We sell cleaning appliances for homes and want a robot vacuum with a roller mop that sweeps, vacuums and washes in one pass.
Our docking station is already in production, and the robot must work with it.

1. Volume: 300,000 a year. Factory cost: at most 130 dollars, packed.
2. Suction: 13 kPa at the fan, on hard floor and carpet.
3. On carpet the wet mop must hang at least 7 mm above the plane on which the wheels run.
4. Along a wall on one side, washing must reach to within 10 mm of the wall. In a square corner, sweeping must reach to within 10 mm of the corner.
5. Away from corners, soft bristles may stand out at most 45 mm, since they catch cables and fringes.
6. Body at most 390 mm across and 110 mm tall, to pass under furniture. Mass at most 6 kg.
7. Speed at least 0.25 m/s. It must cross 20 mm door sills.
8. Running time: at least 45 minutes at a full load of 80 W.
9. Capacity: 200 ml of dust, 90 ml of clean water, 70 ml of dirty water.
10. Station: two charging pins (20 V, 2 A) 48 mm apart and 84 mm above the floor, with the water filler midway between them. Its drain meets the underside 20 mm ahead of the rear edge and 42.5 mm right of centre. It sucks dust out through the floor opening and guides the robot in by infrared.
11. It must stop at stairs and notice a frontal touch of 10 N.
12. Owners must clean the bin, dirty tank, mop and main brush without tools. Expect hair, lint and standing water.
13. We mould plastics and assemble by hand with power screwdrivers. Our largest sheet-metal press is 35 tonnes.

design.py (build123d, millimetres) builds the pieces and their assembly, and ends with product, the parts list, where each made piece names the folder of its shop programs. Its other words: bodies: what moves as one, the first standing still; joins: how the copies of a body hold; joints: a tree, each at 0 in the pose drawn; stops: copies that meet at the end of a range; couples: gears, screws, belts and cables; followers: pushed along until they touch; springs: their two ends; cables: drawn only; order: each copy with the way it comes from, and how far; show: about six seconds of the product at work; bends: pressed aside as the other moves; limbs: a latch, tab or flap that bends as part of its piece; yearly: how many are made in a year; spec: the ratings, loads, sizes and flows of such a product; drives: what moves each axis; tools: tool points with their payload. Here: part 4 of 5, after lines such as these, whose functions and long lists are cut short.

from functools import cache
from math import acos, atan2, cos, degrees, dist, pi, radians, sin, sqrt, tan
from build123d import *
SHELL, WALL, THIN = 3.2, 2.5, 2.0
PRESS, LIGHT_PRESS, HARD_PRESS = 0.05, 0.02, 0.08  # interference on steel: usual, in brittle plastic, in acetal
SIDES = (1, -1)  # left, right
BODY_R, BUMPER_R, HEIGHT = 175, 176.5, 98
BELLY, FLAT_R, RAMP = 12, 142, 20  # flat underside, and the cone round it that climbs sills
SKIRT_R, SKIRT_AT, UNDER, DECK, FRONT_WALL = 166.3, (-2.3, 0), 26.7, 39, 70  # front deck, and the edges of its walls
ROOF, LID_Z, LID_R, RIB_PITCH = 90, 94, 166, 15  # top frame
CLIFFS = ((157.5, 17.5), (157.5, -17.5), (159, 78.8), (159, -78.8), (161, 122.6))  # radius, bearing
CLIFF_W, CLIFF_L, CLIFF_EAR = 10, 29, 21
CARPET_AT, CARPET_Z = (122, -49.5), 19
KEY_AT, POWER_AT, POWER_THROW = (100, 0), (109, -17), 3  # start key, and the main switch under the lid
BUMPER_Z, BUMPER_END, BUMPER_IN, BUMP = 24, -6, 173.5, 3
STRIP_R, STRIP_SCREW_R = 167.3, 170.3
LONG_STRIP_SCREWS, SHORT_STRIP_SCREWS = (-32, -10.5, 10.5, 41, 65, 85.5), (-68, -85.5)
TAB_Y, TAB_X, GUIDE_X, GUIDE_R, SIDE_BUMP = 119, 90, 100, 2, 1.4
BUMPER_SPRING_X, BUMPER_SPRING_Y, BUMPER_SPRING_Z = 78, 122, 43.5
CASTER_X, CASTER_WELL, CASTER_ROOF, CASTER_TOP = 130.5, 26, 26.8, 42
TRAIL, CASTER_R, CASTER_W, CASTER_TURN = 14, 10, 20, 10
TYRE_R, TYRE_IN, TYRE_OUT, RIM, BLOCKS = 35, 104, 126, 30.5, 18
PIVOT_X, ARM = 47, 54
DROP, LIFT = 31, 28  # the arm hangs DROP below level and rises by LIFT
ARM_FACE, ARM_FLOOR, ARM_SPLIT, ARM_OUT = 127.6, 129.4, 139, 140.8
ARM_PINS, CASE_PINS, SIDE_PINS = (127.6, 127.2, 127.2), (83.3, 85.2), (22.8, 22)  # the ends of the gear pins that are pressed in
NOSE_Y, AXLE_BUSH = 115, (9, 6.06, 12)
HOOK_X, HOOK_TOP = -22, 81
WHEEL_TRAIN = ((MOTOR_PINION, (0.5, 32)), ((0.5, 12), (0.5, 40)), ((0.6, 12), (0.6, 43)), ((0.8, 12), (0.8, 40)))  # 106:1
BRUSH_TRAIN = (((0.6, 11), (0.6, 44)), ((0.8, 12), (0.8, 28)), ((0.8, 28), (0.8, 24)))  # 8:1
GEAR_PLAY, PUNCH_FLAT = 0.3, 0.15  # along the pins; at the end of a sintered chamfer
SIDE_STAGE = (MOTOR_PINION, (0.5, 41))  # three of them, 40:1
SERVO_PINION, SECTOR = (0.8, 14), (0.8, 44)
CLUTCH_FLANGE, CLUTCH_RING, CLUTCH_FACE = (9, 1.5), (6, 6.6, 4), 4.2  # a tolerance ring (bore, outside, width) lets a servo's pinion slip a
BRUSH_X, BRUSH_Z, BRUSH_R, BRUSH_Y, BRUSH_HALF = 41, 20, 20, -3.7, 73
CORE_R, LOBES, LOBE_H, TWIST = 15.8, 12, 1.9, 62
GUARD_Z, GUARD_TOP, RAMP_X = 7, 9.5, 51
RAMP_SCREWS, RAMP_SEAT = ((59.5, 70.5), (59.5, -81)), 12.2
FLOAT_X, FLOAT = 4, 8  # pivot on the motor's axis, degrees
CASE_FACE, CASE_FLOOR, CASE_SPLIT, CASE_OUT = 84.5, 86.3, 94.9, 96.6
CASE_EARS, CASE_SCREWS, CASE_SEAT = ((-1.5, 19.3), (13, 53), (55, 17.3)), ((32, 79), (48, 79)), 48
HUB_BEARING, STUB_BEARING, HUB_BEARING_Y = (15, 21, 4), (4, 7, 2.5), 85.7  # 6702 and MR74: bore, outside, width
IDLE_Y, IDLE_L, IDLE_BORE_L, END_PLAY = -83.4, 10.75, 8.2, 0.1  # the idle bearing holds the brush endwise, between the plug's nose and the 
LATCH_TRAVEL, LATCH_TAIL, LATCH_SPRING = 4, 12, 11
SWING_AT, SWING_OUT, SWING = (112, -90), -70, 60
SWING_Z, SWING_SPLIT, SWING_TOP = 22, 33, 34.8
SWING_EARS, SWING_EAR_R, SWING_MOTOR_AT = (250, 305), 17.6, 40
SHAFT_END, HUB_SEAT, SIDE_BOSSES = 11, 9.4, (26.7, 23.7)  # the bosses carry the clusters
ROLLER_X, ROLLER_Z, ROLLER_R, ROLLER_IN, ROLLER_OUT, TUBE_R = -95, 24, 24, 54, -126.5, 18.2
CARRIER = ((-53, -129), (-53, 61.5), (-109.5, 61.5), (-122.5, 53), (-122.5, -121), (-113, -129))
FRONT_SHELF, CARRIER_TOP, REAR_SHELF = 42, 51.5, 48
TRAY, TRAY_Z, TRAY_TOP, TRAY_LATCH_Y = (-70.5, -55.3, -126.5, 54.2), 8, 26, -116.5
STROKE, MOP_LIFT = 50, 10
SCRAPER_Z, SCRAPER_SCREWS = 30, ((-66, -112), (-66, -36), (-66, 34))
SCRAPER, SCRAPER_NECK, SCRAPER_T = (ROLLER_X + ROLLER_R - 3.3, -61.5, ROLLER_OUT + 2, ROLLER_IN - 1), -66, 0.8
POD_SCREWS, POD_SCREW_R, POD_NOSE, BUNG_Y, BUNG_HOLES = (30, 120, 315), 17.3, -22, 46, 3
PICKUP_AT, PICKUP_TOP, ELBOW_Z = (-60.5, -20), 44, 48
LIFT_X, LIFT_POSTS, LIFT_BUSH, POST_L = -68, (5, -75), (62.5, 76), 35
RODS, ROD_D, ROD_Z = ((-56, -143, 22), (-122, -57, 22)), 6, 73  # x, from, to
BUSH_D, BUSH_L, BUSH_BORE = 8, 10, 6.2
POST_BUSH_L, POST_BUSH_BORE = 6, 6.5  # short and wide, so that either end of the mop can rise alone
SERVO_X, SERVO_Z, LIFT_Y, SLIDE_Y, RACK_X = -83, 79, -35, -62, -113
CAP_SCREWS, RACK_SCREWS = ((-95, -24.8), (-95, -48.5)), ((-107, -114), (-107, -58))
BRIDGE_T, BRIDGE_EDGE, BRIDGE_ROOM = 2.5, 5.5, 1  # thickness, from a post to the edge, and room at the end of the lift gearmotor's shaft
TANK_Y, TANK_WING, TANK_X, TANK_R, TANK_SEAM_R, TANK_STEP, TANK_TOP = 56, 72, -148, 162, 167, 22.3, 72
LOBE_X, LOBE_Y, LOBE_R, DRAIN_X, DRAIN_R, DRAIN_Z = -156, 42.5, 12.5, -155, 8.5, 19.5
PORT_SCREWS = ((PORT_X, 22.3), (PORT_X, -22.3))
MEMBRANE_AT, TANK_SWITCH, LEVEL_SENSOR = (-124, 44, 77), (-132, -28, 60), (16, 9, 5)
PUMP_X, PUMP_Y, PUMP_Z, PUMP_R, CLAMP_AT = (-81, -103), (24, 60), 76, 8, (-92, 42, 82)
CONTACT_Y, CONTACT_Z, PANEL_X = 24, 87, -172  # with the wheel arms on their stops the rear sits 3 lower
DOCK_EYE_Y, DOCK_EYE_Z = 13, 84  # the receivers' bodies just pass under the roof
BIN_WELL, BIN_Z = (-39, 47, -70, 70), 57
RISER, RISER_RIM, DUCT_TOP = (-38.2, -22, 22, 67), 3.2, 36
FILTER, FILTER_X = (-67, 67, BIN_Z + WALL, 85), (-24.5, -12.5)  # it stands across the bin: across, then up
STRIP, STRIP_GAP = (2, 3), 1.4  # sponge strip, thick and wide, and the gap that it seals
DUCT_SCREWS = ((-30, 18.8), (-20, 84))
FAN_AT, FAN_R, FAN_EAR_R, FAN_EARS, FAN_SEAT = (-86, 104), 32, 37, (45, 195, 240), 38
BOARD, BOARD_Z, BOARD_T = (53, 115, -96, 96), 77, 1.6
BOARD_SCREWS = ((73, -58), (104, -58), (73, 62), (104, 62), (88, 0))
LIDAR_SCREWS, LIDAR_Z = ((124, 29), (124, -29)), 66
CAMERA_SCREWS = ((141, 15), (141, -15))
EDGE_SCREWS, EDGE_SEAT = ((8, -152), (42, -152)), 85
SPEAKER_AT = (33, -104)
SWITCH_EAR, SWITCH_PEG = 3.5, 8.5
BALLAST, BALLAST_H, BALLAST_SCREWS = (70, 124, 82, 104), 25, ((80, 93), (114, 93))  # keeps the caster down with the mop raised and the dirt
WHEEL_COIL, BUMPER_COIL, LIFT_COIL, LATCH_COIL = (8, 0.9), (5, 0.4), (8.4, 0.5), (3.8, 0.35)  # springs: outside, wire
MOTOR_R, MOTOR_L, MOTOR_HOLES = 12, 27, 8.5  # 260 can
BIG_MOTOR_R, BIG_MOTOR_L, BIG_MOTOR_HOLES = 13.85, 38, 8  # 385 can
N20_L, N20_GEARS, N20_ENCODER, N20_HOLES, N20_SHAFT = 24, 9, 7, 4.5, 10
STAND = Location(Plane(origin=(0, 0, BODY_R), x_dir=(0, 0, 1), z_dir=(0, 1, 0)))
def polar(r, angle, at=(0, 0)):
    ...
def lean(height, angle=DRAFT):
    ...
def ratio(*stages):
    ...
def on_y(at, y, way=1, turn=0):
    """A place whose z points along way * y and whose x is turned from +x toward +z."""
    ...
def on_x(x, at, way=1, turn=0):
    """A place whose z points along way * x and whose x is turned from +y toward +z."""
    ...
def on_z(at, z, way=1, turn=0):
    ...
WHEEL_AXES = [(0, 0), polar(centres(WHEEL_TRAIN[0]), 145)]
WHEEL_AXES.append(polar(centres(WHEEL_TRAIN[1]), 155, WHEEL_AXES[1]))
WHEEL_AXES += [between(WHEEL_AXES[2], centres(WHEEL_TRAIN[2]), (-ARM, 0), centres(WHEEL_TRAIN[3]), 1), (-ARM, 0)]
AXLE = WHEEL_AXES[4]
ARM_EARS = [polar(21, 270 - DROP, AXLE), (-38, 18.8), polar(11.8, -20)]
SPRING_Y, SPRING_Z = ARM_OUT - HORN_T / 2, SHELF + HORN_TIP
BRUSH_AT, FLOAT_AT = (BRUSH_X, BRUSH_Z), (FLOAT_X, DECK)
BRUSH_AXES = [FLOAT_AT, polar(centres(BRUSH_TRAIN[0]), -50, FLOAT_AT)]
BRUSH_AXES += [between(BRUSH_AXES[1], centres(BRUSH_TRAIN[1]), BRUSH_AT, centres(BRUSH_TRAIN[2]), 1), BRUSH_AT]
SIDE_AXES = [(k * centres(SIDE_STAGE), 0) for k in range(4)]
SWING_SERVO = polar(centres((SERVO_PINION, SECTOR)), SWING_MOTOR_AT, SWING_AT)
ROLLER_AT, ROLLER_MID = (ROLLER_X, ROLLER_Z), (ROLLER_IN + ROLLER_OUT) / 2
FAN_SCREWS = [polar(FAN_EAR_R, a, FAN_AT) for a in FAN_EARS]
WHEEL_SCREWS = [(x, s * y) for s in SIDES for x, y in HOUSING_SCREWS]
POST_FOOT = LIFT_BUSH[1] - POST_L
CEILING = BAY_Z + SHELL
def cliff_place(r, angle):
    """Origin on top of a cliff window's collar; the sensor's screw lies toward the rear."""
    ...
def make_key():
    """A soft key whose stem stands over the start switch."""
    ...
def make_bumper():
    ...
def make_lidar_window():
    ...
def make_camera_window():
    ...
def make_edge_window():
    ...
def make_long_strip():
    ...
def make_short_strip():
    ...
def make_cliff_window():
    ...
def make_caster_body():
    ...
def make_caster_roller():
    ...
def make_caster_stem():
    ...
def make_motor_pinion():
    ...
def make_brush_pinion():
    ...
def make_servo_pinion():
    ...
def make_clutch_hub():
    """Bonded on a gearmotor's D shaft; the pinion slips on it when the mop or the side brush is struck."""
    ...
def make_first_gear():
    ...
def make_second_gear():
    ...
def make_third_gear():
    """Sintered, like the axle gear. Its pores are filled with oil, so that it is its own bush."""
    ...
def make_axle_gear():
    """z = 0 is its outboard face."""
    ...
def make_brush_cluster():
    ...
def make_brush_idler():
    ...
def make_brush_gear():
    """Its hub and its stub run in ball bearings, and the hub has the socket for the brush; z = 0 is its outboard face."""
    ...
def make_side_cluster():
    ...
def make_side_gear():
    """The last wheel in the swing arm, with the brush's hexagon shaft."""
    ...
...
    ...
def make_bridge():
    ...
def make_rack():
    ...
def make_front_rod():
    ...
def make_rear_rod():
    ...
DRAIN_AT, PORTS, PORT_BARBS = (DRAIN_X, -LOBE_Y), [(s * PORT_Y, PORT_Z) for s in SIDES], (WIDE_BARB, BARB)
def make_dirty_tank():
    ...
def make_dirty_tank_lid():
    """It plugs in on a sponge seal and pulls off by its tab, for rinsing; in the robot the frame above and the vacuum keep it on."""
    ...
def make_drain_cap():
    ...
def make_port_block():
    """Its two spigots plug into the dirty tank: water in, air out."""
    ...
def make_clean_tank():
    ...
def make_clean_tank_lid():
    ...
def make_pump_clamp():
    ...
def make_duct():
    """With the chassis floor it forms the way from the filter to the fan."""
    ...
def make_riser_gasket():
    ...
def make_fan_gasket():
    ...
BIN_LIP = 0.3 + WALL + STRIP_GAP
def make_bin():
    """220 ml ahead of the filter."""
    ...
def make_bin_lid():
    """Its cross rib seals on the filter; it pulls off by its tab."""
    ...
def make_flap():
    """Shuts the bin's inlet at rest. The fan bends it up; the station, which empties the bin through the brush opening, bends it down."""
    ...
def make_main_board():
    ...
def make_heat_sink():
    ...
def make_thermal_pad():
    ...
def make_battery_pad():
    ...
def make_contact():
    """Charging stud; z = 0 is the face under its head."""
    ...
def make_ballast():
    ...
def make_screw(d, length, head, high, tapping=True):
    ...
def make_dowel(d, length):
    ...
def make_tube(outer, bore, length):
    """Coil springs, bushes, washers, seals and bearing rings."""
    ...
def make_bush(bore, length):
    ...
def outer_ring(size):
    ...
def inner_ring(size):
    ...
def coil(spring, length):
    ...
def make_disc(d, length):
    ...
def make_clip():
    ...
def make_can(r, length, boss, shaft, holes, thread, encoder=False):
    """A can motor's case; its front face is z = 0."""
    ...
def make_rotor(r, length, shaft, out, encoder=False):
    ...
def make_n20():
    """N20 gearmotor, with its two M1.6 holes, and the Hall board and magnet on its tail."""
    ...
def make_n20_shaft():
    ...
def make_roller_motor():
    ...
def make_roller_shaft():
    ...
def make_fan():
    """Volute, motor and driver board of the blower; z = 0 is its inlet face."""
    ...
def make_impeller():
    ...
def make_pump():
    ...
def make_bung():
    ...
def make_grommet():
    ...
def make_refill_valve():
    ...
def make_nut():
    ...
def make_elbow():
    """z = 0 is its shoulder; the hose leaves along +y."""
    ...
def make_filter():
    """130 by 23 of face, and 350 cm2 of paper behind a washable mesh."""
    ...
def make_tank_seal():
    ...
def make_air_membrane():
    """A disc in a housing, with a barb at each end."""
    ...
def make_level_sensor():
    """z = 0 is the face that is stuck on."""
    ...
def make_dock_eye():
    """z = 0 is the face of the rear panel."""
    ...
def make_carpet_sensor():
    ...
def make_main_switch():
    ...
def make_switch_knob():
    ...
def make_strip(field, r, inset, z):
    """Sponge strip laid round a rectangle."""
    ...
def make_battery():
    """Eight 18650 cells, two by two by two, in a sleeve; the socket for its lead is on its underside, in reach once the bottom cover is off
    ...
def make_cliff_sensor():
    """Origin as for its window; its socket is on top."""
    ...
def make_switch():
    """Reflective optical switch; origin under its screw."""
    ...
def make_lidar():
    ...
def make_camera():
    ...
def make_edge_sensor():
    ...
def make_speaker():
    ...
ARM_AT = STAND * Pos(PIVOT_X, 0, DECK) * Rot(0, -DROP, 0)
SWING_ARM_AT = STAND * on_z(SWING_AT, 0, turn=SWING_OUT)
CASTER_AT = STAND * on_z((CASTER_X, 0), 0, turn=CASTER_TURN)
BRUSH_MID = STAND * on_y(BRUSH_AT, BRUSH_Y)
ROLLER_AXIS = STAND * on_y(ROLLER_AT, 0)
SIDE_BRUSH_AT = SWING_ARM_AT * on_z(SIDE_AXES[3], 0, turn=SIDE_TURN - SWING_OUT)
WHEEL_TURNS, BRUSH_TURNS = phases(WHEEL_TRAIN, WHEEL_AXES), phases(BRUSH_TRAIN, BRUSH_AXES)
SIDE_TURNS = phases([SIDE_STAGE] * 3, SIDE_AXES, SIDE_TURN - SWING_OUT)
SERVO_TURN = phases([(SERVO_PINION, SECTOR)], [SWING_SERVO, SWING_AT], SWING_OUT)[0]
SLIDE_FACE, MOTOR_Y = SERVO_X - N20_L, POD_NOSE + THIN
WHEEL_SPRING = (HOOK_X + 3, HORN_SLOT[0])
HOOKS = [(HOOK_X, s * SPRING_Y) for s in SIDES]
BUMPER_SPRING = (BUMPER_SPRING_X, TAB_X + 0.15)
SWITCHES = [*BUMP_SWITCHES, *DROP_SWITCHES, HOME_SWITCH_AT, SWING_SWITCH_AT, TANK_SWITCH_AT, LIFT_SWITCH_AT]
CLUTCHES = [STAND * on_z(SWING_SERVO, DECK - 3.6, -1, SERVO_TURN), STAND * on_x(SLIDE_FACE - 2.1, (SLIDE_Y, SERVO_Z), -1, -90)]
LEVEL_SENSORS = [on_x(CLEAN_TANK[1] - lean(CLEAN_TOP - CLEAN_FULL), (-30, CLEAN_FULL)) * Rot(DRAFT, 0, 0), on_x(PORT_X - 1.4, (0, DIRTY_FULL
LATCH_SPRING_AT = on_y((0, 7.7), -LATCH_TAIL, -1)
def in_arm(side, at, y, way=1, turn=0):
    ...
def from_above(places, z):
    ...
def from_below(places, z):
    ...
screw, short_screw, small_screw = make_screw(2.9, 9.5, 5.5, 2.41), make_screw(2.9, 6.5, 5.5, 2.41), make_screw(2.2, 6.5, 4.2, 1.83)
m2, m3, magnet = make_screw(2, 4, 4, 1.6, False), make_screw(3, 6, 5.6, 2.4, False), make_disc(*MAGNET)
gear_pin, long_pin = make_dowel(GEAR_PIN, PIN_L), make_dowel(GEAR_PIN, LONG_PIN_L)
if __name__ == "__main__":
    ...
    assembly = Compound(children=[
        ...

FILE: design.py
        STAND * on_z(KEY_AT, 0) * make_key(),  # Key-1
        STAND * make_bumper(),  # Bumper-1
        STAND * make_lidar_window(),  # Lidar window-1
        STAND * make_camera_window(),  # Camera window-1
        STAND * make_edge_window(),  # Edge window-1
        STAND * make_long_strip(),  # Long strip-1
        STAND * make_short_strip(),  # Short strip-1
        *[at * small_screw for at in from_below([polar(STRIP_SCREW_R, a) for a in LONG_STRIP_SCREWS + SHORT_STRIP_SCREWS], BUMPER_Z + 1.2)],  # Strip screw
        *[STAND * on_x(BUMPER_SPRING[0], (s * BUMPER_SPRING_Y, BUMPER_SPRING_Z)) * coil(BUMPER_COIL, BUMPER_SPRING[1] - BUMPER_SPRING[0]) for s in SIDES],  # Bumper spring
        CASTER_AT * make_caster_body(),  # Caster body-1
        CASTER_AT * on_y((-TRAIL, CASTER_R), 0) * make_caster_roller(),  # Caster roller-1
        CASTER_AT * on_y((-TRAIL, CASTER_R), -14) * make_dowel(3, 28),  # Caster pin-1
        CASTER_AT * make_caster_stem(),  # Caster stem-1
        CASTER_AT * Pos(0, 0, CASTER_TOP + 0.2) * make_clip(),  # Caster clip-1
        ARM_AT * make_left_arm(),  # Left arm-1
        ARM_AT * make_right_arm(),  # Right arm-1
        ARM_AT * make_left_arm_cover(),  # Left arm cover-1
        ARM_AT * make_right_arm_cover(),  # Right arm cover-1
        *[in_arm(s, at, ARM_OUT) * small_screw for s in SIDES for at in ARM_EARS],  # Arm screw
        *[in_arm(s, (0, 0), ARM_FACE, turn=235 - 90 * s) * make_can(MOTOR_R, MOTOR_L, 6.2, 2, MOTOR_HOLES, 2, True) for s in SIDES],  # Wheel motor
        *[in_arm(s, (0, 0), ARM_FACE) * make_rotor(MOTOR_R, MOTOR_L, 2, 6.3, True) for s in SIDES],  # Wheel rotor
        *[in_arm(s, at, ARM_FLOOR) * m2 for s in SIDES for at in motor_holes(145)],  # Wheel motor screw
        *[in_arm(s, (0, 0), ARM_FLOOR + 0.5, 1, WHEEL_TURNS[0]) * make_motor_pinion() for s in SIDES],  # Wheel pinion
        *[in_arm(s, at, y) * long_pin for s in SIDES for at, y in zip(WHEEL_AXES[1:], ARM_PINS)],  # Wheel gear pin
        *[in_arm(s, WHEEL_AXES[1], ARM_FLOOR + GEAR_PLAY, 1, WHEEL_TURNS[1]) * make_first_gear() for s in SIDES],  # First gear
        *[in_arm(s, WHEEL_AXES[2], ARM_SPLIT - GEAR_PLAY, -1, WHEEL_TURNS[2]) * make_second_gear() for s in SIDES],  # Second gear
        *[in_arm(s, WHEEL_AXES[3], ARM_FLOOR + GEAR_PLAY, 1, WHEEL_TURNS[3]) * make_third_gear() for s in SIDES],  # Third gear
        *[in_arm(s, AXLE, ARM_SPLIT - GEAR_PLAY, -1) * make_axle_gear() for s in SIDES],  # Axle gear
        *[in_arm(s, AXLE, ARM_SPLIT - GEAR_PLAY, -1) * make_axle() for s in SIDES],  # Axle
        *[in_arm(s, AXLE, NOSE_Y + 1) * make_tube(*AXLE_BUSH) for s in SIDES],  # Axle bush
        *[in_arm(s, AXLE, TYRE_IN) * make_wheel() for s in SIDES],  # Wheel
        *[in_arm(s, AXLE, TYRE_IN) * make_tyre() for s in SIDES],  # Tyre
        STAND * make_left_wheel_housing(),  # Left wheel housing-1
        STAND * make_right_wheel_housing(),  # Right wheel housing-1
        *[at * screw for at in from_above(WHEEL_SCREWS, DECK + WALL)],  # Housing screw
        *[STAND * on_x(WHEEL_SPRING[0], (s * SPRING_Y, SPRING_Z)) * coil(WHEEL_COIL, WHEEL_SPRING[1] - WHEEL_SPRING[0]) for s in SIDES],  # Wheel spring
        *[at * make_tube(9, 3.2, 0.8) for at in from_above(HOOKS, HOOK_TOP)],  # Hook washer
        *[at * screw for at in from_above(HOOKS, HOOK_TOP + 0.8)],  # Hook screw
        STAND * make_brush_housing(),  # Brush housing-1
        STAND * make_brush_ramp(),  # Brush ramp-1
        *[at * small_screw for at in from_below(RAMP_SCREWS, RAMP_SEAT)],  # Ramp screw
        STAND * make_bellows(),  # Bellows-1
        STAND * make_gear_case(),  # Gear case-1
        *[at * screw for at in from_above(CASE_SCREWS, CASE_SEAT)],  # Case screw
        STAND * make_gear_cover(),  # Gear cover-1
        *[STAND * on_y(at, CASE_OUT) * small_screw for at in CASE_EARS],  # Gear cover screw
        STAND * on_y(FLOAT_AT, CASE_FACE, 1, -50) * make_can(BIG_MOTOR_R, BIG_MOTOR_L, 10, 2.3, BIG_MOTOR_HOLES, 2.5),  # Brush motor-1
        STAND * on_y(FLOAT_AT, CASE_FACE) * make_rotor(BIG_MOTOR_R, BIG_MOTOR_L, 2.3, 6.1),  # Brush rotor-1
        *[STAND * on_y(at, CASE_FLOOR) * make_screw(2.5, 5, 5, 2.1, False) for at in motor_holes(-50, BIG_MOTOR_HOLES, FLOAT_AT)],  # Brush motor screw
        STAND * on_y(FLOAT_AT, CASE_FLOOR + GEAR_PLAY, 1, BRUSH_TURNS[0]) * make_brush_pinion(),  # Brush pinion-1
        STAND * on_y(BRUSH_AXES[1], CASE_PINS[0]) * long_pin,  # Cluster pin-1
        STAND * on_y(BRUSH_AXES[2], CASE_PINS[1]) * gear_pin,  # Brush gear pin-1
        STAND * on_y(BRUSH_AXES[1], CASE_FLOOR + GEAR_PLAY, 1, BRUSH_TURNS[1]) * make_brush_cluster(),  # Brush cluster-1
        STAND * on_y(BRUSH_AXES[2], CASE_SPLIT - GEAR_PLAY, -1, BRUSH_TURNS[2]) * make_brush_idler(),  # Brush idler-1
        STAND * on_y(BRUSH_AT, CASE_SPLIT - GEAR_PLAY, -1) * make_brush_gear(),  # Brush gear-1
        STAND * on_y(BRUSH_AT, HUB_BEARING_Y) * outer_ring(HUB_BEARING),  # Hub outer ring-1
        STAND * on_y(BRUSH_AT, HUB_BEARING_Y) * inner_ring(HUB_BEARING),  # Hub inner ring-1
        STAND * on_y(BRUSH_AT, CASE_SPLIT) * outer_ring(STUB_BEARING),  # Stub outer ring-1
        STAND * on_y(BRUSH_AT, CASE_SPLIT) * inner_ring(STUB_BEARING),  # Stub inner ring-1
        BRUSH_MID * make_brush_core(),  # Brush core-1
        *[BRUSH_MID * Rot(0, 0, a + TWIST / 2) * make_brush_blade() for a in (90, 270)],  # Brush blade
        *[BRUSH_MID * Rot(0, 0, a + TWIST / 2) * make_bristle_row() for a in (0, 180)],  # Bristle row
        STAND * on_y(BRUSH_AT, BRUSH_Y + BRUSH_HALF) * make_drive_plug(),  # Drive plug-1
        STAND * on_y(BRUSH_AT, BRUSH_Y - BRUSH_HALF, -1) * make_idle_plug(),  # Idle plug-1
        STAND * on_y(BRUSH_AT, IDLE_Y - IDLE_BORE_L - END_PLAY, -1) * make_idle_pin(),  # Idle pin-1
        STAND * on_y(BRUSH_AT, IDLE_Y, -1) * make_idle_bearing(),  # Idle bearing-1
        STAND * make_brush_guard(),  # Brush guard-1
        STAND * make_guard_lip(),  # Guard lip-1
        *[at * make_guard_pad() for at in from_above(PADS, GUARD_Z - 1)],  # Guard pad
        *[STAND * at * make_guard_latch() for at in GUARD_LATCHES],  # Guard latch
        *[STAND * at * make_guard_latch_cap() for at in GUARD_LATCHES],  # Guard latch cap
        *[STAND * at * LATCH_SPRING_AT * coil(LATCH_COIL, LATCH_SPRING) for at in (*GUARD_LATCHES, TRAY_LATCH_AT)],  # Latch spring
        SWING_ARM_AT * make_swing_arm(),  # Swing arm-1
        SWING_ARM_AT * make_swing_cover(),  # Swing cover-1
        *[SWING_ARM_AT * on_z(polar(SWING_EAR_R, a), SWING_SPLIT) * small_screw for a in SWING_EARS],  # Swing screw
        SWING_ARM_AT * on_z((0, 0), SWING_TOP, -1) * make_can(MOTOR_R, MOTOR_L, 6.2, 2, MOTOR_HOLES, 2),  # Side motor-1
        SWING_ARM_AT * on_z((0, 0), SWING_TOP, -1) * make_rotor(MOTOR_R, MOTOR_L, 2, 5.9),  # Side rotor-1
        *[SWING_ARM_AT * on_z(at, SWING_SPLIT, -1) * m2 for at in motor_holes(0)],  # Side motor screw
        SWING_ARM_AT * on_z((0, 0), SWING_SPLIT - 0.1, -1, SIDE_TURNS[0]) * make_motor_pinion(),  # Side pinion-1
        *[SWING_ARM_AT * on_z(at, z) * gear_pin for at, z in zip(SIDE_AXES[1:], SIDE_PINS)],  # Side gear pin
        *[SWING_ARM_AT * on_z(SIDE_AXES[k], z, -1, SIDE_TURNS[k]) * make_side_cluster() for k, z in ((1, 32.7), (2, 29.6))],  # Side cluster
        SIDE_BRUSH_AT * make_side_gear(),  # Side gear-1
        SIDE_BRUSH_AT * make_side_brush(),  # Side brush-1
        *[SIDE_BRUSH_AT * Rot(0, 0, 120 * k) * TUFT_AT * make_tuft() for k in range(3)],  # Tuft
        SIDE_BRUSH_AT * on_z((0, 0), HUB_SEAT, -1) * small_screw,  # Hub screw-1
        SIDE_BRUSH_AT * make_brush_plug(),  # Brush plug-1
        STAND * on_z(SWING_SERVO, DECK, -1, SWING_MOTOR_AT + 90) * make_n20(),  # Swing motor-1
        STAND * on_z(SWING_SERVO, DECK, -1, SERVO_TURN) * make_n20_shaft(),  # Swing shaft-1
        CLUTCHES[0] * Pos(0, 0, CLUTCH_FLANGE[1]) * make_servo_pinion(),  # Swing pinion-1
        *[at * make_screw(1.6, 4, 3.2, 1.3, False) for at in from_below(motor_holes(SWING_MOTOR_AT, N20_HOLES, SWING_SERVO), DECK - THIN)],  # Swing motor screw
        STAND * make_carrier(),  # Carrier-1
        STAND * make_nozzle_bar(),  # Nozzle bar-1
        STAND * on_z(PICKUP_AT, PICKUP_TOP) * make_elbow(),  # Elbow-1
        STAND * make_scraper(),  # Scraper-1
        *[at * small_screw for at in from_below(SCRAPER_SCREWS, SCRAPER_Z - SCRAPER_T)],  # Scraper screw
        STAND * make_tray(),  # Tray-1
        STAND * make_screen(),  # Screen-1
        STAND * TRAY_LATCH_AT * make_tray_latch(),  # Tray latch-1
        STAND * TRAY_LATCH_AT * make_tray_latch_cap(),  # Tray latch cap-1
        STAND * make_motor_pod(),  # Motor pod-1
        *[STAND * on_y((x, z), CARRIER[1][1] - lean(z - TRAY_Z)) * small_screw for x, z in POD_HOLES],  # Pod screw
        STAND * on_y(ROLLER_AT, MOTOR_Y, -1) * make_roller_motor(),  # Roller motor-1

        STAND * on_y(ROLLER_AT, MOTOR_Y, -1, 180) * make_roller_shaft(),  # Roller shaft-1
        *[STAND * on_y(at, POD_NOSE, -1) * m3 for at in motor_holes(0, MOTOR_HOLES, ROLLER_AT)],  # Roller motor screw
        STAND * on_y(ROLLER_AT, POD_NOSE - 0.3, -1) * make_tube(8, 4, 2),  # Lip seal-1
        STAND * on_y(ROLLER_AT, BUNG_Y) * make_bung(),  # Pod bung-1
        ROLLER_AXIS * Pos(0, 0, POD_NOSE - 3 - DOG_L) * make_roller_dog(),  # Roller dog-1
        ROLLER_AXIS * make_roller_tube(),  # Roller tube-1
        ROLLER_AXIS * make_pile(),  # Pile-1
        ROLLER_AXIS * make_roller_plug(),  # Roller plug-1
        STAND * on_y(ROLLER_AT, BEARING_Y) * make_tube(13, 8.3, 5),  # Outer ring-1
        STAND * on_y(ROLLER_AT, BEARING_Y) * make_tube(8.2, 6, 5),  # Inner ring-1
        STAND * on_y(ROLLER_AT, BEARING_Y + 5) * make_tube(7, 3.2, 0.5),  # Bearing washer-1
        STAND * on_y(ROLLER_AT, BEARING_Y + 5.5) * short_screw,  # Bearing screw-1
        STAND * make_roller_cap(),  # Roller cap-1
        STAND * make_roller_catch(),  # Roller catch-1
        *[at * make_tube(6, 3, POST_L) for at in from_above(POSTS_AT, POST_FOOT)],  # Lift post
        *[at * coil(LIFT_COIL, LIFT_BUSH[0] - FRONT_SHELF) for at in from_above(POSTS_AT, FRONT_SHELF)],  # Lift spring
        *[STAND * on_z((LIFT_X, y), z, way) * m3 for z, way in ((POST_FOOT - THIN, -1), (LIFT_BUSH[1] + BRIDGE_T, 1)) for y in LIFT_POSTS],  # Post screw
        STAND * make_bridge(),  # Bridge-1
        STAND * make_carriage(),  # Carriage-1
        *[STAND * on_y((x, ROD_Z), y, way) * make_bush(BUSH_BORE, BUSH_L) for x, y, way in ROD_BUSHES],  # Slide bush
        *[at * make_bush(POST_BUSH_BORE, POST_BUSH_L) for at in from_below(POSTS_AT, LIFT_BUSH[1])],  # Post bush
        STAND * make_servo_cap(),  # Servo cap-1
        *[at * screw for at in from_above(CAP_SCREWS, SERVO_Z + 7)],  # Cap screw
        STAND * on_x(SERVO_X, (LIFT_Y, SERVO_Z)) * make_n20(),  # Lift motor-1
        STAND * on_x(SERVO_X, (LIFT_Y, SERVO_Z), 1, -90) * make_n20_shaft(),  # Lift shaft-1
        STAND * on_x(SERVO_X, (LIFT_Y, SERVO_Z), 1, -90) * make_crank(),  # Crank-1
        STAND * on_x(SLIDE_FACE, (SLIDE_Y, SERVO_Z), -1) * make_n20(),  # Slide motor-1
        STAND * on_x(SLIDE_FACE, (SLIDE_Y, SERVO_Z), -1, -90) * make_n20_shaft(),  # Slide shaft-1
        CLUTCHES[1] * Pos(0, 0, CLUTCH_FLANGE[1]) * make_servo_pinion(),  # Slide pinion-1
        *[at * make_clutch_hub() for at in CLUTCHES],  # Clutch hub
        *[at * Pos(0, 0, CLUTCH_FLANGE[1]) * make_tube(CLUTCH_RING[1] + PRESS, CLUTCH_RING[0] - PRESS, CLUTCH_RING[2]) for at in CLUTCHES],  # Clutch ring
        STAND * make_rack(),  # Rack-1
        *[at * small_screw for at in from_above(RACK_SCREWS, CEILING + THIN)],  # Rack screw
        STAND * on_y((RODS[0][0], ROD_Z), RODS[0][1]) * make_front_rod(),  # Front rod-1
        STAND * on_y((RODS[1][0], ROD_Z), RODS[1][1]) * make_rear_rod(),  # Rear rod-1
        STAND * make_dirty_tank(),  # Dirty tank-1
        STAND * make_dirty_tank_lid(),  # Dirty tank lid-1
        STAND * make_tank_seal(),  # Tank seal-1
        STAND * on_z(DRAIN_AT, DRAIN_Z) * make_drain_cap(),  # Drain cap-1
        STAND * on_z(DRAIN_AT, DRAIN_Z + THIN) * make_disc(2 * DRAIN_R - 0.1, 1.6),  # Drain valve-1
        *[STAND * on_x(TANK_X, at) * make_grommet() for at in PORTS],  # Grommet
        STAND * make_port_block(),  # Port block-1
        STAND * on_y(MEMBRANE_AT[::2], MEMBRANE_AT[1]) * make_air_membrane(),  # Air membrane-1
        *[STAND * at * make_level_sensor() for at in LEVEL_SENSORS],  # Level sensor
        *[at * screw for at in from_below(PORT_SCREWS, 17)],  # Port screw
        STAND * make_clean_tank(),  # Clean tank-1
        STAND * make_clean_tank_lid(),  # Clean tank lid-1
        STAND * on_x(PANEL_X, (0, CONTACT_Z), -1) * make_refill_valve(),  # Refill valve-1
        STAND * on_x(PANEL_X + 2.8 - lean(HEIGHT - 1 - CONTACT_Z - 3), (0, CONTACT_Z)) * make_nut(),  # Valve nut-1
        STAND * on_y((PUMP_X[0], PUMP_Z), PUMP_Y[0]) * make_pump(),  # Water pump-1
        STAND * on_y((PUMP_X[1], PUMP_Z), PUMP_Y[0], 1, 90) * make_pump(),  # Air pump-1
        STAND * make_pump_clamp(),  # Pump clamp-1
        STAND * on_z(CLAMP_AT, CLAMP_AT[2] + 2.2) * screw,  # Clamp screw-1
        STAND * make_duct(),  # Duct-1
        *[at * screw for at in from_above(DUCT_SCREWS, DUCT_TOP)],  # Duct screw
        STAND * make_riser_gasket(),  # Riser gasket-1
        STAND * on_z(FAN_AT, DUCT_TOP) * make_fan_gasket(),  # Fan gasket-1
        STAND * on_z(FAN_AT, FAN_SEAT) * make_fan(),  # Fan-1
        STAND * on_z(FAN_AT, FAN_SEAT) * make_impeller(),  # Impeller-1
        *[at * screw for at in from_above(FAN_SCREWS, FAN_SEAT + THIN)],  # Fan screw
        STAND * make_bin(),  # Bin-1
        STAND * make_filter(),  # Filter-1
        STAND * on_x(sum(FILTER_X) / 2, (0, 0)) * make_strip(FILTER, 0.5, STRIP_GAP, -STRIP[1] / 2),  # Filter seal-1
        STAND * make_flap(),  # Flap-1
        STAND * make_bin_lid(),  # Bin lid-1
        STAND * make_strip(BIN_WELL, 1.2, BIN_LIP, ROOF - 4.6),  # Bin seal-1
        STAND * make_battery(),  # Battery-1
        STAND * make_battery_pad(),  # Battery pad-1
        STAND * make_heat_sink(),  # Heat sink-1
        STAND * make_thermal_pad(),  # Thermal pad-1
        STAND * Pos(0, 0, BOARD_Z) * make_main_board(),  # Main board-1
        *[at * screw for at in from_above(BOARD_SCREWS, BOARD_Z + BOARD_T)],  # Board screw
        STAND * on_z(POWER_AT, BOARD_Z + BOARD_T) * make_main_switch(),  # Main switch-1
        STAND * on_z(POWER_AT, BOARD_Z + BOARD_T) * Pos(0, -POWER_THROW / 2) * make_switch_knob(),  # Switch knob-1
        *[STAND * on_x(PANEL_X, (s * DOCK_EYE_Y, DOCK_EYE_Z), -1) * make_dock_eye() for s in SIDES],  # Dock receiver
        *[STAND * on_x(PANEL_X, (s * CONTACT_Y, CONTACT_Z), -1) * make_contact() for s in SIDES],  # Contact
        *[STAND * cliff_place(*c) * make_cliff_window() for c in CLIFFS],  # Cliff window
        *[STAND * cliff_place(*c) * make_cliff_sensor() for c in CLIFFS],  # Cliff sensor
        *[STAND * cliff_place(*c) * Pos(0, -CLIFF_EAR, 8) * small_screw for c in CLIFFS],  # Cliff screw
        STAND * on_z(CARPET_AT, BELLY + 1) * make_carpet_sensor(),  # Carpet sensor-1
        *[STAND * at * make_switch() for at in SWITCHES],  # Switch
        *[STAND * at * Pos(0, 0, SWITCH_EAR) * screw for at in SWITCHES],  # Switch screw
        STAND * make_lidar(),  # Lidar-1
        *[at * screw for at in from_above(LIDAR_SCREWS, LIDAR_Z + THIN)],  # Lidar screw
        STAND * make_camera(),  # Camera-1
        STAND * make_edge_sensor(),  # Edge sensor-1
        *[at * screw for at in from_above(CAMERA_SCREWS, DECK + WALL) + from_below(EDGE_SCREWS, EDGE_SEAT - WALL)],  # Sensor screw
        STAND * on_z(SPEAKER_AT, ROOF) * make_speaker(),  # Speaker-1
        STAND * make_ballast(),  # Ballast-1
        *[at * make_screw(2.9, 32, 5.5, 2.41) for at in from_above(BALLAST_SCREWS, DECK + BALLAST_H)],  # Ballast screw
    ])


# ---------------------------------------------------------------- product

FORE, AFT, LEFT, RIGHT, UP, DOWN = [0, 0, 1], [0, 0, -1], [1, 0, 0], [-1, 0, 0], [0, 1, 0], [0, -1, 0]
BLACK, SATIN, GREY, PALE, BLUE, WHITE, SMOKE = (f"{c} plastic" for c in ("#161618", "#2a2b2e", "#7b7d82", "#c6c6c2", "#1f5fd6", "#ecebe4", "#0c0c10"))


def world(x, y, z):
    return [round(v, 3) for v in (y, z, x + BODY_R)]


def origin(place):
    return [round(v, 3) for v in place.position]


def times(way, length):
    return [v * length for v in way]


def copies(name, *numbers):
    return [f"{name}-{k}" for k in numbers]


def every(name, count, first=1):
    return copies(name, *range(first, first + count))


def one(names, k=1):
    return [f"{name}-{k}" for name in names.split(", ")]


def made(names, material, finish, **more):
    return {name: {"folder": name.lower().replace(" ", "_"), "material": material, "finish": finish, **more} for name in names.split(", ")}


def standard(names, size):
    return {name: {"bought": size} for name in names.split(", ")}


def unit(names, what, material, finish, grams, **more):
    return {name: {"bought": what, "material": material, "finish": finish, "grams": grams, **more} for name in names.split(", ")}


def tapped(d, pitch, places, z0, z1):
    return [{"male": False, "d": d, "pitch": pitch, "from": [x, y, z0], "to": [x, y, z1]} for x, y in places]


def hinge(name, on, at, axis, **more):
    return {"name": name, "type": "hinge", "on": on, "moves": name, "at": at, "axis": axis, **more}


def slide(name, on, at, axis, travel):
    return {"name": name, "type": "slide", "on": on, "moves": name, "at": at, "axis": axis, "range": [0, travel]}


def train(joints, gears, stages):
    """Couples of a spur train, listed from its output back to its motor."""
    return [{"follows": joints[k], "drive": joints[k + 1], "ratio": -ratio(stage), "between": gears[k:k + 2]} for k, stage in enumerate(stages)][::-1]


def fit(things, way=None, travel=30, **more):
    things = [things] if isinstance(things, str) else things
    return {"put": things, **({"from": way, "travel": travel} if way else {}), **more}


def group(name, *steps):
    return {"group": name, "steps": list(steps)}


WHEEL_MOTOR, SIDE_MOTOR = "DC motor 260, 12 V 6 W, knurled shaft, with Hall encoder", "DC motor 260, 12 V 3 W, knurled shaft"
BRUSH_MOTOR, ROLLER_MOTOR = "DC motor 385, 14.4 V 18 W, knurled shaft", "planetary gear motor 25 mm, 12 V 9 W, 200 rpm"
N20, SWING_MOTOR = (f"N20 gear motor 12 V 1 W, {gearing}:1, with two-channel encoder" for gearing in (298, 100))
MAIN_SWITCH = "slide switch 30 V 0.5 A with long knob"
BLOWER = "brushless fan motor with impeller and volute, 14.4 V 55 W, 13 kPa, with lacquered driver"
CAN_HOLES, N20_THREADS = [(0, s * MOTOR_HOLES) for s in SIDES], tapped(1.6, 0.35, [(s * N20_HOLES, 0) for s in SIDES], 0, -2.5)

PIECES = {
    **made("Chassis", "PC-ABS V0", BLACK),
    **made("Bottom cover", "PC-ABS V0", SATIN),
    **made("Brush ramp", "ABS", SATIN),
    **made("Long strip, Short strip, Brush guard, Guard latch cap, Pump clamp, Caster body", "ABS", BLACK),
    **made("Top frame, Lid, Bumper, Dirty tank, Dirty tank lid, Port block", "PC", BLACK),
    **made("Left arm, Right arm, Left wheel housing, Right wheel housing, Wheel, Brush housing, Gear case, Swing cover, Duct", "PBT-GF30", BLACK),
    **made("Left arm cover, Right arm cover", "PA6-GF30", BLACK),
    **made("Gear cover, Caster roller", "PA6", BLACK),
    **made("Carriage", "zinc", "zinc"),
    **made("Bridge, Servo cap", "galvanised steel DX51D", "zinc steel"),
    **made("Lidar window, Camera window, Edge window, Cliff window", "PC", SMOKE),
    **made("Key, Side brush", "TPE", BLACK),
    **made("Tyre", "TPE", GREY),
    **made("Wheel pinion, Side pinion", "acetal (POM)", WHITE, folder="motor_pinion"),
    **made("Swing pinion, Slide pinion", "sintered steel", "steel", folder="servo_pinion"),
    **made("Third gear, Axle gear, Clutch hub", "sintered steel", "steel"),
    **made("Roller dog", "sintered stainless steel", "stainless steel"),
    **made("Screen", "PP", GREY),
    **made("Second gear, Brush pinion, Brush idler, Side gear, Crank, Idle bearing", "acetal (POM)", WHITE),
    **made("First gear, Brush cluster, Brush gear, Side cluster, Rack", "PA6", WHITE),
    **made("Guard latch", "acetal (POM)", BLACK),
    **made("Tray latch, Brush plug", "acetal (POM)", BLUE),
    **made("Roller catch", "PBT-GF30", BLUE),
    **made("Brush core", "ABS", BLUE),
    **made("Drive plug, Idle plug", "ABS", BLACK),
    **made("Brush blade, Guard lip, Bellows, Flap", "rubber EPDM", "#232326 rubber"),
    **made("Guard pad", "felt", "grey felt"),
    **made("Riser gasket, Fan gasket, Battery pad", "foam", "black foam"),
    **made("Swing arm, Carrier, Nozzle bar, Tray, Tray latch cap, Motor pod, Roller cap, Roller tube, Roller plug", "PBT-GF30", PALE),
    **made("Drain cap", "PC", GREY),
    **made("Clean tank, Clean tank lid", "PC", WHITE),
    **made("Bin, Bin lid", "PC", "clear"),
    **made("Caster stem, Axle, Idle pin", "cold-heading steel C10C", "zinc steel"),
    **made("Contact", "brass C260", "nickel"),
    **made("Front rod, Rear rod, Scraper", "stainless steel 304", "stainless steel"),
    **made("Ballast", "mild steel S235", "zinc steel"),
    **made("Wheel spring, Bumper spring", "spring steel", "steel"),
    **made("Lift spring, Latch spring", "stainless steel 304", "stainless steel"),
    **made("Heat sink", "aluminium 6063-T6", "aluminium"),
    **made("Thermal pad", "silicone", "grey rubber"),
    **made("Main board", "FR4", "green"),
    **standard("Cover screw, Frame screw, Housing screw, Case screw, Sensor screw, Cap screw, Port screw, Clamp screw, Duct screw, Fan screw, Lidar screw", "TAPPING 2.9x9.5"),
    **standard("Board screw, Switch screw, Hook screw", "TAPPING 2.9x9.5"),
    **standard("Bearing screw", "TAPPING 2.9x6.5"),
    **standard("Bearing washer", "ISO7089 M3"),
    **standard("Strip screw, Arm screw, Ramp screw, Gear cover screw, Swing screw, Scraper screw, Pod screw, Rack screw, Cliff screw, Hub screw", "TAPPING 2.2x6.5"),
    **standard("Ballast screw", "TAPPING 2.9x32"),
    **standard("Swing motor screw", "ISO7045 M1.6x4"),
    **standard("Wheel motor screw, Side motor screw", "ISO7045 M2x4"),
    **standard("Brush motor screw", "ISO7045 M2.5x5"),
    **standard("Post screw", "ISO7045 M3x6"),
    **standard("Brush gear pin, Side gear pin", "ISO2338 2x12"),
    **standard("Wheel gear pin, Cluster pin", "ISO2338 2x14"),
    **standard("Caster clip", "DIN6799 3.2"),
    **standard("Magnet", "MAGNET 6x2"),
    **standard("Outer ring, Inner ring", "BEARING 686"),
    **unit("Hub outer ring, Hub inner ring", "ball bearing 6702-2RS 15x21x4", "steel", "steel", 1.7),
    **unit("Stub outer ring, Stub inner ring", "ball bearing MR74-ZZ 4x7x2.5", "steel", "steel", 0.15),
    **unit("Roller motor screw", "sealing pan head screw M3x6 with O-ring", "stainless steel", "stainless steel", 0.6, threads=[{"male": True, "d": 3, "pitch": 0.5, "from": [0, 0, 0], "to": [0, 0, -6]}]),
    **unit("Clutch ring", "tolerance ring 6 x 6.6 x 4, slipping at 0.14 N m", "spring steel", "steel", 0.07, flexible=True),
    **unit("Caster pin", "grooved pin ISO 8740 3 x 28", "steel", "zinc steel", 1.5),
    **unit("Hook washer", "large washer ISO 7093 M3", "steel", "zinc steel", 0.35),
    **unit("Wheel motor", WHEEL_MOTOR, "steel", "zinc steel", 24, threads=tapped(2, 0.4, CAN_HOLES, 0, -4)),
    **unit("Wheel rotor", WHEEL_MOTOR, "steel", "copper", 13),
    **unit("Side motor", SIDE_MOTOR, "steel", "zinc steel", 20, threads=tapped(2, 0.4, CAN_HOLES, 0, -4)),
    **unit("Side rotor", SIDE_MOTOR, "steel", "copper", 11),
    **unit("Brush motor", BRUSH_MOTOR, "steel", "zinc steel", 50, threads=tapped(2.5, 0.45, [(0, s * BIG_MOTOR_HOLES) for s in SIDES], 0, -4)),
    **unit("Brush rotor", BRUSH_MOTOR, "steel", "copper", 28),
    **unit("Roller motor", ROLLER_MOTOR, "steel", "zinc steel", 105, threads=tapped(3, 0.5, CAN_HOLES, 0, -5.5)),
    **unit("Roller shaft", ROLLER_MOTOR, "stainless steel", "steel", 3),
    **unit("Lift motor, Slide motor", N20, "steel", "zinc steel", 11, threads=N20_THREADS),
    **unit("Lift shaft, Slide shaft", N20, "steel", "steel", 1),
    **unit("Swing motor", SWING_MOTOR, "steel", "zinc steel", 11, threads=N20_THREADS),
    **unit("Swing shaft", SWING_MOTOR, "steel", "steel", 1),
    **unit("Fan", BLOWER, "PBT-GF30", BLACK, 170),
    **unit("Impeller", BLOWER, "PBT-GF30", WHITE, 30),
    **unit("Axle bush", "sintered bronze bush 6x9x12", "sintered bronze", "bronze", 2.8),
    **unit("Slide bush", "acetal plain bush 6.2x8x10", "acetal (POM)", WHITE, 0.3),
    **unit("Post bush", "acetal plain bush 6.5x8x6", "acetal (POM)", WHITE, 0.15),
    **unit("Pod bung", "silicone bung 27 mm, pierced for two wires", "silicone", "grey rubber", 3),
    **unit("Lift post", "round spacer 6 x 35, M3 both ends", "stainless steel", "stainless steel", 5.9, threads=tapped(3, 0.5, [(0, 0)], 0, 8) + tapped(3, 0.5, [(0, 0)], POST_L, POST_L - 8)),
    **unit("Lip seal", "shaft seal 4x8x2 NBR", "rubber NBR", "black rubber", 0.2),
    **unit("Grommet", "silicone grommet for 5 mm tube in an 8 mm hole, 40 Shore A", "silicone", "black rubber", 0.3),
    **unit("Drain valve", "silicone slit valve 17 mm", "silicone", "#3a3b3e rubber", 0.3),
    **unit("Refill valve", "bulkhead check valve M6 with hose barb", "acetal (POM)", GREY, 0.5, threads=[{"male": True, "d": 6, "pitch": 1, "from": [0, 0, 0], "to": [0, 0, -7.5]}]),
    **unit("Valve nut", "thin nylon nut M6", "PA6", WHITE, 0.2, threads=tapped(6, 1, [(0, 0)], 0, 3)),
    **unit("Elbow", "barbed hose elbow 4 mm", "PP", BLACK, 0.3),
    **unit("Bin seal, Filter seal, Tank seal", "self-adhesive EPDM sponge strip 3 x 2", "foam", "black foam", 0.3),
    **unit("Air membrane", "hydrophobic membrane filter 13 mm, in-line, for 3 mm tube", "acrylic", WHITE, 0.7),
    **unit("Water pump", "diaphragm water pump 12 V 1.5 W", "PBT-GF30", WHITE, 20),
    **unit("Air pump", "diaphragm vacuum pump 12 V 2 W", "PBT-GF30", WHITE, 20),
    **unit("Pile", "microfibre roller sleeve 48 x 180", "fabric", "#e8e7e2 fabric", 28),
    **unit("Tuft", "nylon bristle tuft 40 mm", "PA6", BLACK, 0.3, flexible=True),
    **unit("Bristle row", "nylon bristle strip 140 mm", "PA6", SATIN, 2),
    **unit("Filter", "pleated filter E11 with pre-filter mesh, 131 x 23 x 12", "card", WHITE, 14),
    **unit("Battery", "Li-ion pack 4S2P 14.4 V 5200 mAh with protection board, thermistor and 3-pole socket", "Li-ion", BLUE, 420),
    **unit("Cliff sensor", "infrared cliff sensor 3.3 V", "ABS", BLACK, 2.5),
    **unit("Carpet sensor", "ultrasonic floor sensor 300 kHz", "aluminium", BLACK, 3),
    **unit("Switch", "reflective optical switch 3.3 V", "ABS", BLACK, 0.8),
    **unit("Level sensor", "capacitive liquid level sensor 3.3 V, self-adhesive", "ABS", BLACK, 2),
    **unit("Dock receiver", "infrared beacon receiver 38 kHz 3.3 V with lens", "PC", SMOKE, 0.8),
    **unit("Main switch", MAIN_SWITCH, "PA6", BLACK, 1.2),
    **unit("Switch knob", MAIN_SWITCH, "PA6", "#c0281e plastic", 0.2),
    **unit("Lidar", "dToF lidar module 5 V 1.5 W", "PC", BLACK, 75),
    **unit("Camera", "camera module with two line lasers 5 V 1 W", "PC", BLACK, 28),
    **unit("Edge sensor", "line laser edge sensor 3.3 V", "PC", BLACK, 7),
    **unit("Speaker", "speaker 28 mm 8 ohm 2 W", "steel", BLACK, 8),
}

# Lid, bin, filter, dirty tank, roller, tray, brush guard and main brush come out by hand; they are listed with the bodies that carry them
BODIES = {
    "chassis": ["Chassis-1"],
    "bumper": one("Bumper, Lidar window, Camera window, Edge window, Long strip, Short strip") + every("Strip screw", 8),
    "caster": one("Caster body, Caster pin, Caster stem, Caster clip"),
    "caster roller": ["Caster roller-1"],
    "brush float": one("Brush housing, Brush ramp, Bellows, Gear case, Gear cover, Brush motor, Idle bearing, Brush guard, Guard lip, Cluster pin, Brush gear pin, Hub outer ring, Stub outer ring") + every("Gear cover screw", 3) + every("Guard pad", 3)
    + [c for k in (1, 2) for c in one("Ramp screw, Case screw, Brush motor screw, Guard latch cap", k)],
    "brush rotor": one("Brush rotor, Brush pinion"),
    "brush cluster": ["Brush cluster-1"],
    "brush idler": ["Brush idler-1"],
    "main brush": one("Brush gear, Brush core, Drive plug, Idle plug, Idle pin, Hub inner ring, Stub inner ring") + every("Brush blade", 2) + every("Bristle row", 2),
    "left latch": ["Guard latch-1"],
    "right latch": ["Guard latch-2"],
    "swing": one("Swing arm, Swing cover, Side motor") + [c for k in (1, 2) for c in one("Swing screw, Side motor screw, Side gear pin", k)],
    "swing pinion": one("Swing shaft, Swing pinion, Clutch hub, Clutch ring"),
    "side rotor": one("Side rotor, Side pinion"),
    "side gear 1": ["Side cluster-1"],
    "side gear 2": ["Side cluster-2"],
    "side brush": one("Side gear, Side brush, Hub screw, Brush plug") + every("Tuft", 3),
    "mop slide": one("Carriage, Servo cap, Lift motor, Slide motor") + every("Cap screw", 2) + every("Slide bush", 3) + every("Post bush", 2) + one("Switch, Switch screw", 8),
    "slide pinion": one("Slide shaft, Slide pinion") + one("Clutch hub, Clutch ring", 2),
    "lift crank": one("Lift shaft, Crank"),
    "mop lift": one("Carrier, Nozzle bar, Scraper, Tray, Tray latch cap, Motor pod, Roller motor, Lip seal, Inner ring, Bearing washer, Bearing screw, Roller cap, Roller catch, Elbow, Bridge, Screen, Pod bung")
    + every("Scraper screw", 3) + every("Pod screw", 3) + every("Roller motor screw", 2) + every("Lift post", 2) + every("Post screw", 4),
    "tray latch": ["Tray latch-1"],
    "roller": one("Roller shaft, Roller dog, Roller tube, Pile, Roller plug, Outer ring"),
    "fan": ["Impeller-1"],
    "main switch": ["Switch knob-1"],
}

JOINS = [
    *[[c, "Top frame-1", "glue"] for c in every("Magnet", 3) + ["Speaker-1"] + every("Dock receiver", 2)], *[[c, "Lid-1", "glue"] for c in every("Magnet", 3, 4)],
    *[[f"Magnet-{k}", f"Magnet-{k + 3}", "magnet"] for k in (1, 2, 3)],
    *[[c, "Top frame-1", "press"] for c in ("Key-1", "Contact-1", "Contact-2")],
    *[[c, "Bumper-1", "glue"] for c in one("Lidar window, Camera window, Edge window")],
    ["Carpet sensor-1", "Bottom cover-1", "glue"], ["Caster pin-1", "Caster body-1", "press"], ["Caster stem-1", "Caster body-1", "press"], ["Caster clip-1", "Caster stem-1", "snap"],
    ["Brush pinion-1", "Brush rotor-1", "press"], ["Bellows-1", "Brush housing-1", "glue"],
    *[[c, "Brush core-1", "glue"] for c in every("Brush blade", 2) + every("Bristle row", 2) + one("Drive plug, Idle plug")], ["Idle pin-1", "Idle plug-1", "press"],
    *[[c, "Brush guard-1", "glue"] for c in every("Guard pad", 3) + ["Guard lip-1"]], *[[c, "Brush guard-1", "weld"] for c in every("Guard latch cap", 2)],
    ["Side pinion-1", "Side rotor-1", "press"], *[[c, "Swing arm-1", "press"] for c in every("Side gear pin", 2)],
    *[[c, "Gear case-1", "press"] for c in one("Cluster pin, Brush gear pin, Hub outer ring")], ["Stub outer ring-1", "Gear cover-1", "press"], *[[c, "Brush gear-1", "press"] for c in one("Hub inner ring, Stub inner ring")],
    *[join for k, axis in enumerate(("Swing", "Slide"), 1) for join in ([f"Clutch hub-{k}", f"{axis} shaft-1", "glue"], [*one("Clutch ring, Clutch hub", k), "press"], [f"{axis} pinion-1", f"Clutch ring-{k}", "press"])],
    *[["Side brush-1", c, "overmould"] for c in every("Tuft", 3)], ["Brush plug-1", "Side brush-1", "press"],
    ["Nozzle bar-1", "Carrier-1", "weld"], ["Tray latch cap-1", "Tray-1", "weld"], ["Lip seal-1", "Motor pod-1", "press"], ["Roller dog-1", "Roller shaft-1", "glue"],
    ["Pile-1", "Roller tube-1", "glue"], ["Roller plug-1", "Roller tube-1", "glue"], ["Outer ring-1", "Roller plug-1", "press"], ["Inner ring-1", "Roller cap-1", "press"],
    ["Elbow-1", "Carrier-1", "press"], ["Roller catch-1", "Roller cap-1", "weld"], ["Roller catch-1", "Carrier-1", "snap"], ["Crank-1", "Lift shaft-1", "press"],
    ["Pod bung-1", "Motor pod-1", "press"], ["Screen-1", "Tray-1", "press"],
    ["Tank seal-1", "Dirty tank lid-1", "glue"], ["Drain cap-1", "Dirty tank-1", "weld"],
    *[[c, host, "press"] for c in every("Grommet", 2) for host in one("Dirty tank, Port block")],
    *[[c, "Carriage-1", "press"] for c in every("Slide bush", 3) + every("Post bush", 2)], ["Clean tank lid-1", "Clean tank-1", "weld"],
    ["Riser gasket-1", "Duct-1", "glue"], ["Fan gasket-1", "Duct-1", "glue"], ["Air membrane-1", "Chassis-1", "glue"],
    ["Level sensor-1", "Clean tank-1", "glue"], ["Level sensor-2", "Port block-1", "glue"], ["Battery pad-1", "Battery-1", "glue"], ["Main switch-1", "Main board-1", "solder"],
    ["Duct-1", "Chassis-1", "glue"],  # a bead of sealant along its foot
    ["Bin seal-1", "Bin lid-1", "glue"], ["Filter seal-1", "Filter-1", "glue"], ["Flap-1", "Bin-1", "glue"],
    ["Bin seal-1", "Bin-1", "press"], ["Tank seal-1", "Dirty tank-1", "press"],
]

JOINTS = [
    slide("bumper", "chassis", world(GUIDE_X, 0, DECK), AFT, BUMP),
    hinge("caster", "chassis", world(CASTER_X, 0, CASTER_ROOF), UP, holds_by="load"),
    hinge("caster roller", "caster", origin(CASTER_AT * Pos(-TRAIL, 0, CASTER_R)), [cos(radians(CASTER_TURN)), 0, -sin(radians(CASTER_TURN))]),
    hinge("brush float", "chassis", world(FLOAT_X, 0, DECK), RIGHT, range=[0, FLOAT], holds_by="load"),
    *[hinge(name, "brush float", world(x, CASE_SPLIT - 4, z), LEFT) for name, (x, z) in zip(("brush rotor", "brush cluster", "brush idler", "main brush"), BRUSH_AXES)],
    *[slide(name, "brush float", origin(STAND * at), way, LATCH_TRAVEL) for name, at, way in zip(("left latch", "right latch"), GUARD_LATCHES, (RIGHT, LEFT))],
    hinge("swing", "chassis", world(*SWING_AT, DECK), DOWN, range=[0, SWING]),
    hinge("swing pinion", "chassis", world(*SWING_SERVO, DECK), DOWN),
    *[hinge(name, "swing", origin(SWING_ARM_AT * on_z(at, 28)), UP) for name, at in zip(("side rotor", "side gear 1", "side gear 2", "side brush"), SIDE_AXES)],
    slide("mop slide", "chassis", world(RODS[0][0], LIFT_Y, ROD_Z), RIGHT, STROKE),
    hinge("slide pinion", "mop slide", world(RACK_X, SLIDE_Y, SERVO_Z), FORE),
    hinge("lift crank", "mop slide", world(SERVO_X, LIFT_Y, SERVO_Z), FORE, range=[0, 180]),
    slide("mop lift", "mop slide", world(LIFT_X, LIFT_Y, LIFT_BUSH[0]), UP, MOP_LIFT),
    hinge("roller", "mop lift", world(ROLLER_X, ROLLER_MID, ROLLER_Z), RIGHT),
    slide("tray latch", "mop lift", origin(STAND * TRAY_LATCH_AT), LEFT, LATCH_TRAVEL),
    hinge("fan", "chassis", world(*FAN_AT, FAN_SEAT + 10), UP),
    {**slide("main switch", "chassis", world(*POWER_AT, BOARD_Z + 6), LEFT, POWER_THROW), "holds_by": one("Main switch, Switch knob")},
]

COUPLES = [
    *train(["brush rotor", "brush cluster", "brush idler", "main brush"], one("Brush pinion, Brush cluster, Brush idler, Brush gear"), BRUSH_TRAIN),
    *train(["side rotor", "side gear 1", "side gear 2", "side brush"], ["Side pinion-1", *every("Side cluster", 2), "Side gear-1"], [SIDE_STAGE] * 3),
    *train(["swing pinion", "swing"], one("Swing pinion, Swing cover"), [(SERVO_PINION, SECTOR)]),
    {"follows": "slide pinion", "drive": "mop slide", "ratio": 360 / (pi * SERVO_PINION[0] * SERVO_PINION[1]), "between": one("Slide pinion, Rack")},
]

STOPS = [
    {"joint": "swing", "at": SWING, "between": one("Swing cover, Chassis")},
    {"joint": "brush float", "at": 0, "between": one("Brush housing, Chassis")}, {"joint": "brush float", "at": FLOAT, "between": one("Brush housing, Top frame")},
    *[{"joint": joint, "at": at, "between": [a, b]} for joint, travel, a, b in (
        ("bumper", BUMP, "Bumper-1", "Chassis-1"), ("mop slide", STROKE, "Carriage-1", "Chassis-1"), ("tray latch", LATCH_TRAVEL, "Tray latch-1", "Tray-1"),
        ("left latch", LATCH_TRAVEL, "Guard latch-1", "Brush guard-1"), ("right latch", LATCH_TRAVEL, "Guard latch-2", "Brush guard-1")) for at in (0, travel)],
]

SPRINGS = [
    *[{"copy": f"Latch spring-{k}", "from": [latch, origin(STAND * at * LATCH_SPRING_AT)], "to": [host, origin(STAND * at * LATCH_SPRING_AT * Pos(0, 0, LATCH_SPRING))]}
      for k, at, latch, host in zip((1, 2, 3), (*GUARD_LATCHES, TRAY_LATCH_AT), ("left latch", "right latch", "tray latch"), ("brush float", "brush float", "mop lift"))],
    *[{"copy": f"Lift spring-{k}", "from": ["mop lift", world(LIFT_X, y, FRONT_SHELF)], "to": ["mop slide", world(LIFT_X, y, LIFT_BUSH[0])]} for k, y in enumerate(LIFT_POSTS, 1)],
]

DRIVES = [  # peaks are those at the bridges' current limits; the mop slide's is that at which its clutch slips
    {"joint": "main brush", "by": one("Brush motor, Brush rotor"), "rated": 0.08, "peak": 0.17, "speed": 7200},
    {"joint": "side brush", "by": one("Side motor, Side rotor"), "rated": 0.06, "peak": 0.2, "speed": 1200},
    {"joint": "swing", "by": one("Swing motor, Swing shaft"), "rated": 0.09, "peak": 0.3, "speed": 90},
    {"joint": "mop slide", "by": one("Slide motor, Slide shaft"), "rated": 14, "peak": 24, "speed": 30},
    {"joint": "lift crank", "by": one("Lift motor, Lift shaft"), "rated": 0.08, "peak": 0.25, "speed": 300},
    {"joint": "roller", "by": one("Roller motor, Roller shaft"), "rated": 0.25, "peak": 0.34, "speed": 1200},
    {"joint": "fan", "by": one("Fan, Impeller"), "rated": 0.011, "peak": 0.02, "speed": 240000},
]

WHEEL_ORDER = []
for k, (side, name, out, inward) in enumerate(((1, "left", LEFT, RIGHT), (-1, "right", RIGHT, LEFT)), 1):
    arm, cover, housing = one(", ".join(f"{name.title()} {piece}" for piece in ("arm", "arm cover", "wheel housing")))
    gear_pins, motor_screws, arm_screws = every("Wheel gear pin", 3, 3 * k - 2), every("Wheel motor screw", 2, 2 * k - 1), every("Arm screw", 3, 3 * k - 2)
    shafts = [f"{name} {shaft}" for shaft in ("rotor", "gear 1", "gear 2", "gear 3", "wheel")]
    gears = one("Wheel pinion, First gear, Second gear, Third gear, Axle gear", k)
    BODIES[f"{name} arm"] = [arm, cover, *one("Wheel motor, Axle bush", k), *gear_pins, *motor_screws, *arm_screws]
    BODIES.update({shaft: [gear] for shaft, gear in zip(shafts, gears)})
    BODIES[shafts[0]] += one("Wheel rotor", k)
    BODIES[shafts[4]] += one("Axle, Wheel, Tyre", k)
    JOINS += [[c, arm, "press"] for c in (f"Axle bush-{k}", *gear_pins)] + [[*one(pair, k), "press"] for pair in ("Wheel pinion, Wheel rotor", "Axle gear, Axle", "Wheel, Axle")] + [[*one("Tyre, Wheel", k), "overmould"]]
    JOINTS += [hinge(f"{name} arm", "chassis", world(PIVOT_X, side * ARM_FACE, DECK), LEFT, range=[0, LIFT])]
    JOINTS += [hinge(shaft, f"{name} arm", origin(in_arm(side, at, ARM_FLOOR)), LEFT) for shaft, at in zip(shafts, WHEEL_AXES)]
    COUPLES += train(shafts, gears, WHEEL_TRAIN)
    STOPS += [{"joint": f"{name} arm", "at": at, "between": [cover, housing]} for at in (0, LIFT)]
    SPRINGS += [{"copy": f"Wheel spring-{k}", "from": ["chassis", world(WHEEL_SPRING[0], side * SPRING_Y, SPRING_Z)], "to": [f"{name} arm", world(WHEEL_SPRING[1], side * SPRING_Y, SPRING_Z)]},
                {"copy": f"Bumper spring-{k}", "from": ["chassis", world(BUMPER_SPRING[0], side * BUMPER_SPRING_Y, BUMPER_SPRING_Z)], "to": ["bumper", world(BUMPER_SPRING[1], side * BUMPER_SPRING_Y, BUMPER_SPRING_Z)]}]
    DRIVES += [{"joint": shafts[4], "by": one("Wheel motor, Wheel rotor", k), "rated": 0.3, "peak": 1, "speed": 480}]
    WHEEL_ORDER += [
        group(f"{name} axle", fit(gears[4]), fit(f"Axle-{k}", out)),
        group(f"{name} wheel", fit(f"Wheel-{k}"), fit(f"Tyre-{k}", inward)),
        group(f"{name} drive", fit(arm), fit(one("Wheel motor, Wheel rotor", k), inward, 50), fit(motor_screws + gears[:1], out), fit(gear_pins + one("Axle bush", k), out), fit(gears[1], out),
              fit(gears[3], out), fit(f"@{name} axle", out, 40), fit(gears[2], out), fit(cover, out), fit(arm_screws, out), fit(f"@{name} wheel", inward)),
        fit(f"@{name} drive", UP, 110), fit(housing, UP, 60), fit(every("Housing screw", 3, 3 * k - 2), UP), fit(f"Wheel spring-{k}", UP), fit(f"Hook washer-{k}", UP), fit(f"Hook screw-{k}", UP),
    ]

ORDER = [
    fit("Chassis-1"),
    # main brush unit; the user later tilts guard and brush out from below, where the factory puts them in straight
    group("brush", fit("Brush core-1"), fit("Brush blade-1", DOWN), fit("Brush blade-2", UP), fit("Bristle row-1", FORE), fit("Bristle row-2", AFT), fit("Drive plug-1", LEFT),
          fit("Idle plug-1", RIGHT), fit("Idle bearing-1", RIGHT), fit("Idle pin-1", RIGHT)),
    group("brush motor", fit(one("Brush motor, Brush rotor")), fit("Brush pinion-1", LEFT)),
    group("gear cover", fit("Gear cover-1"), fit(one("Stub outer ring, Stub inner ring"), RIGHT)),
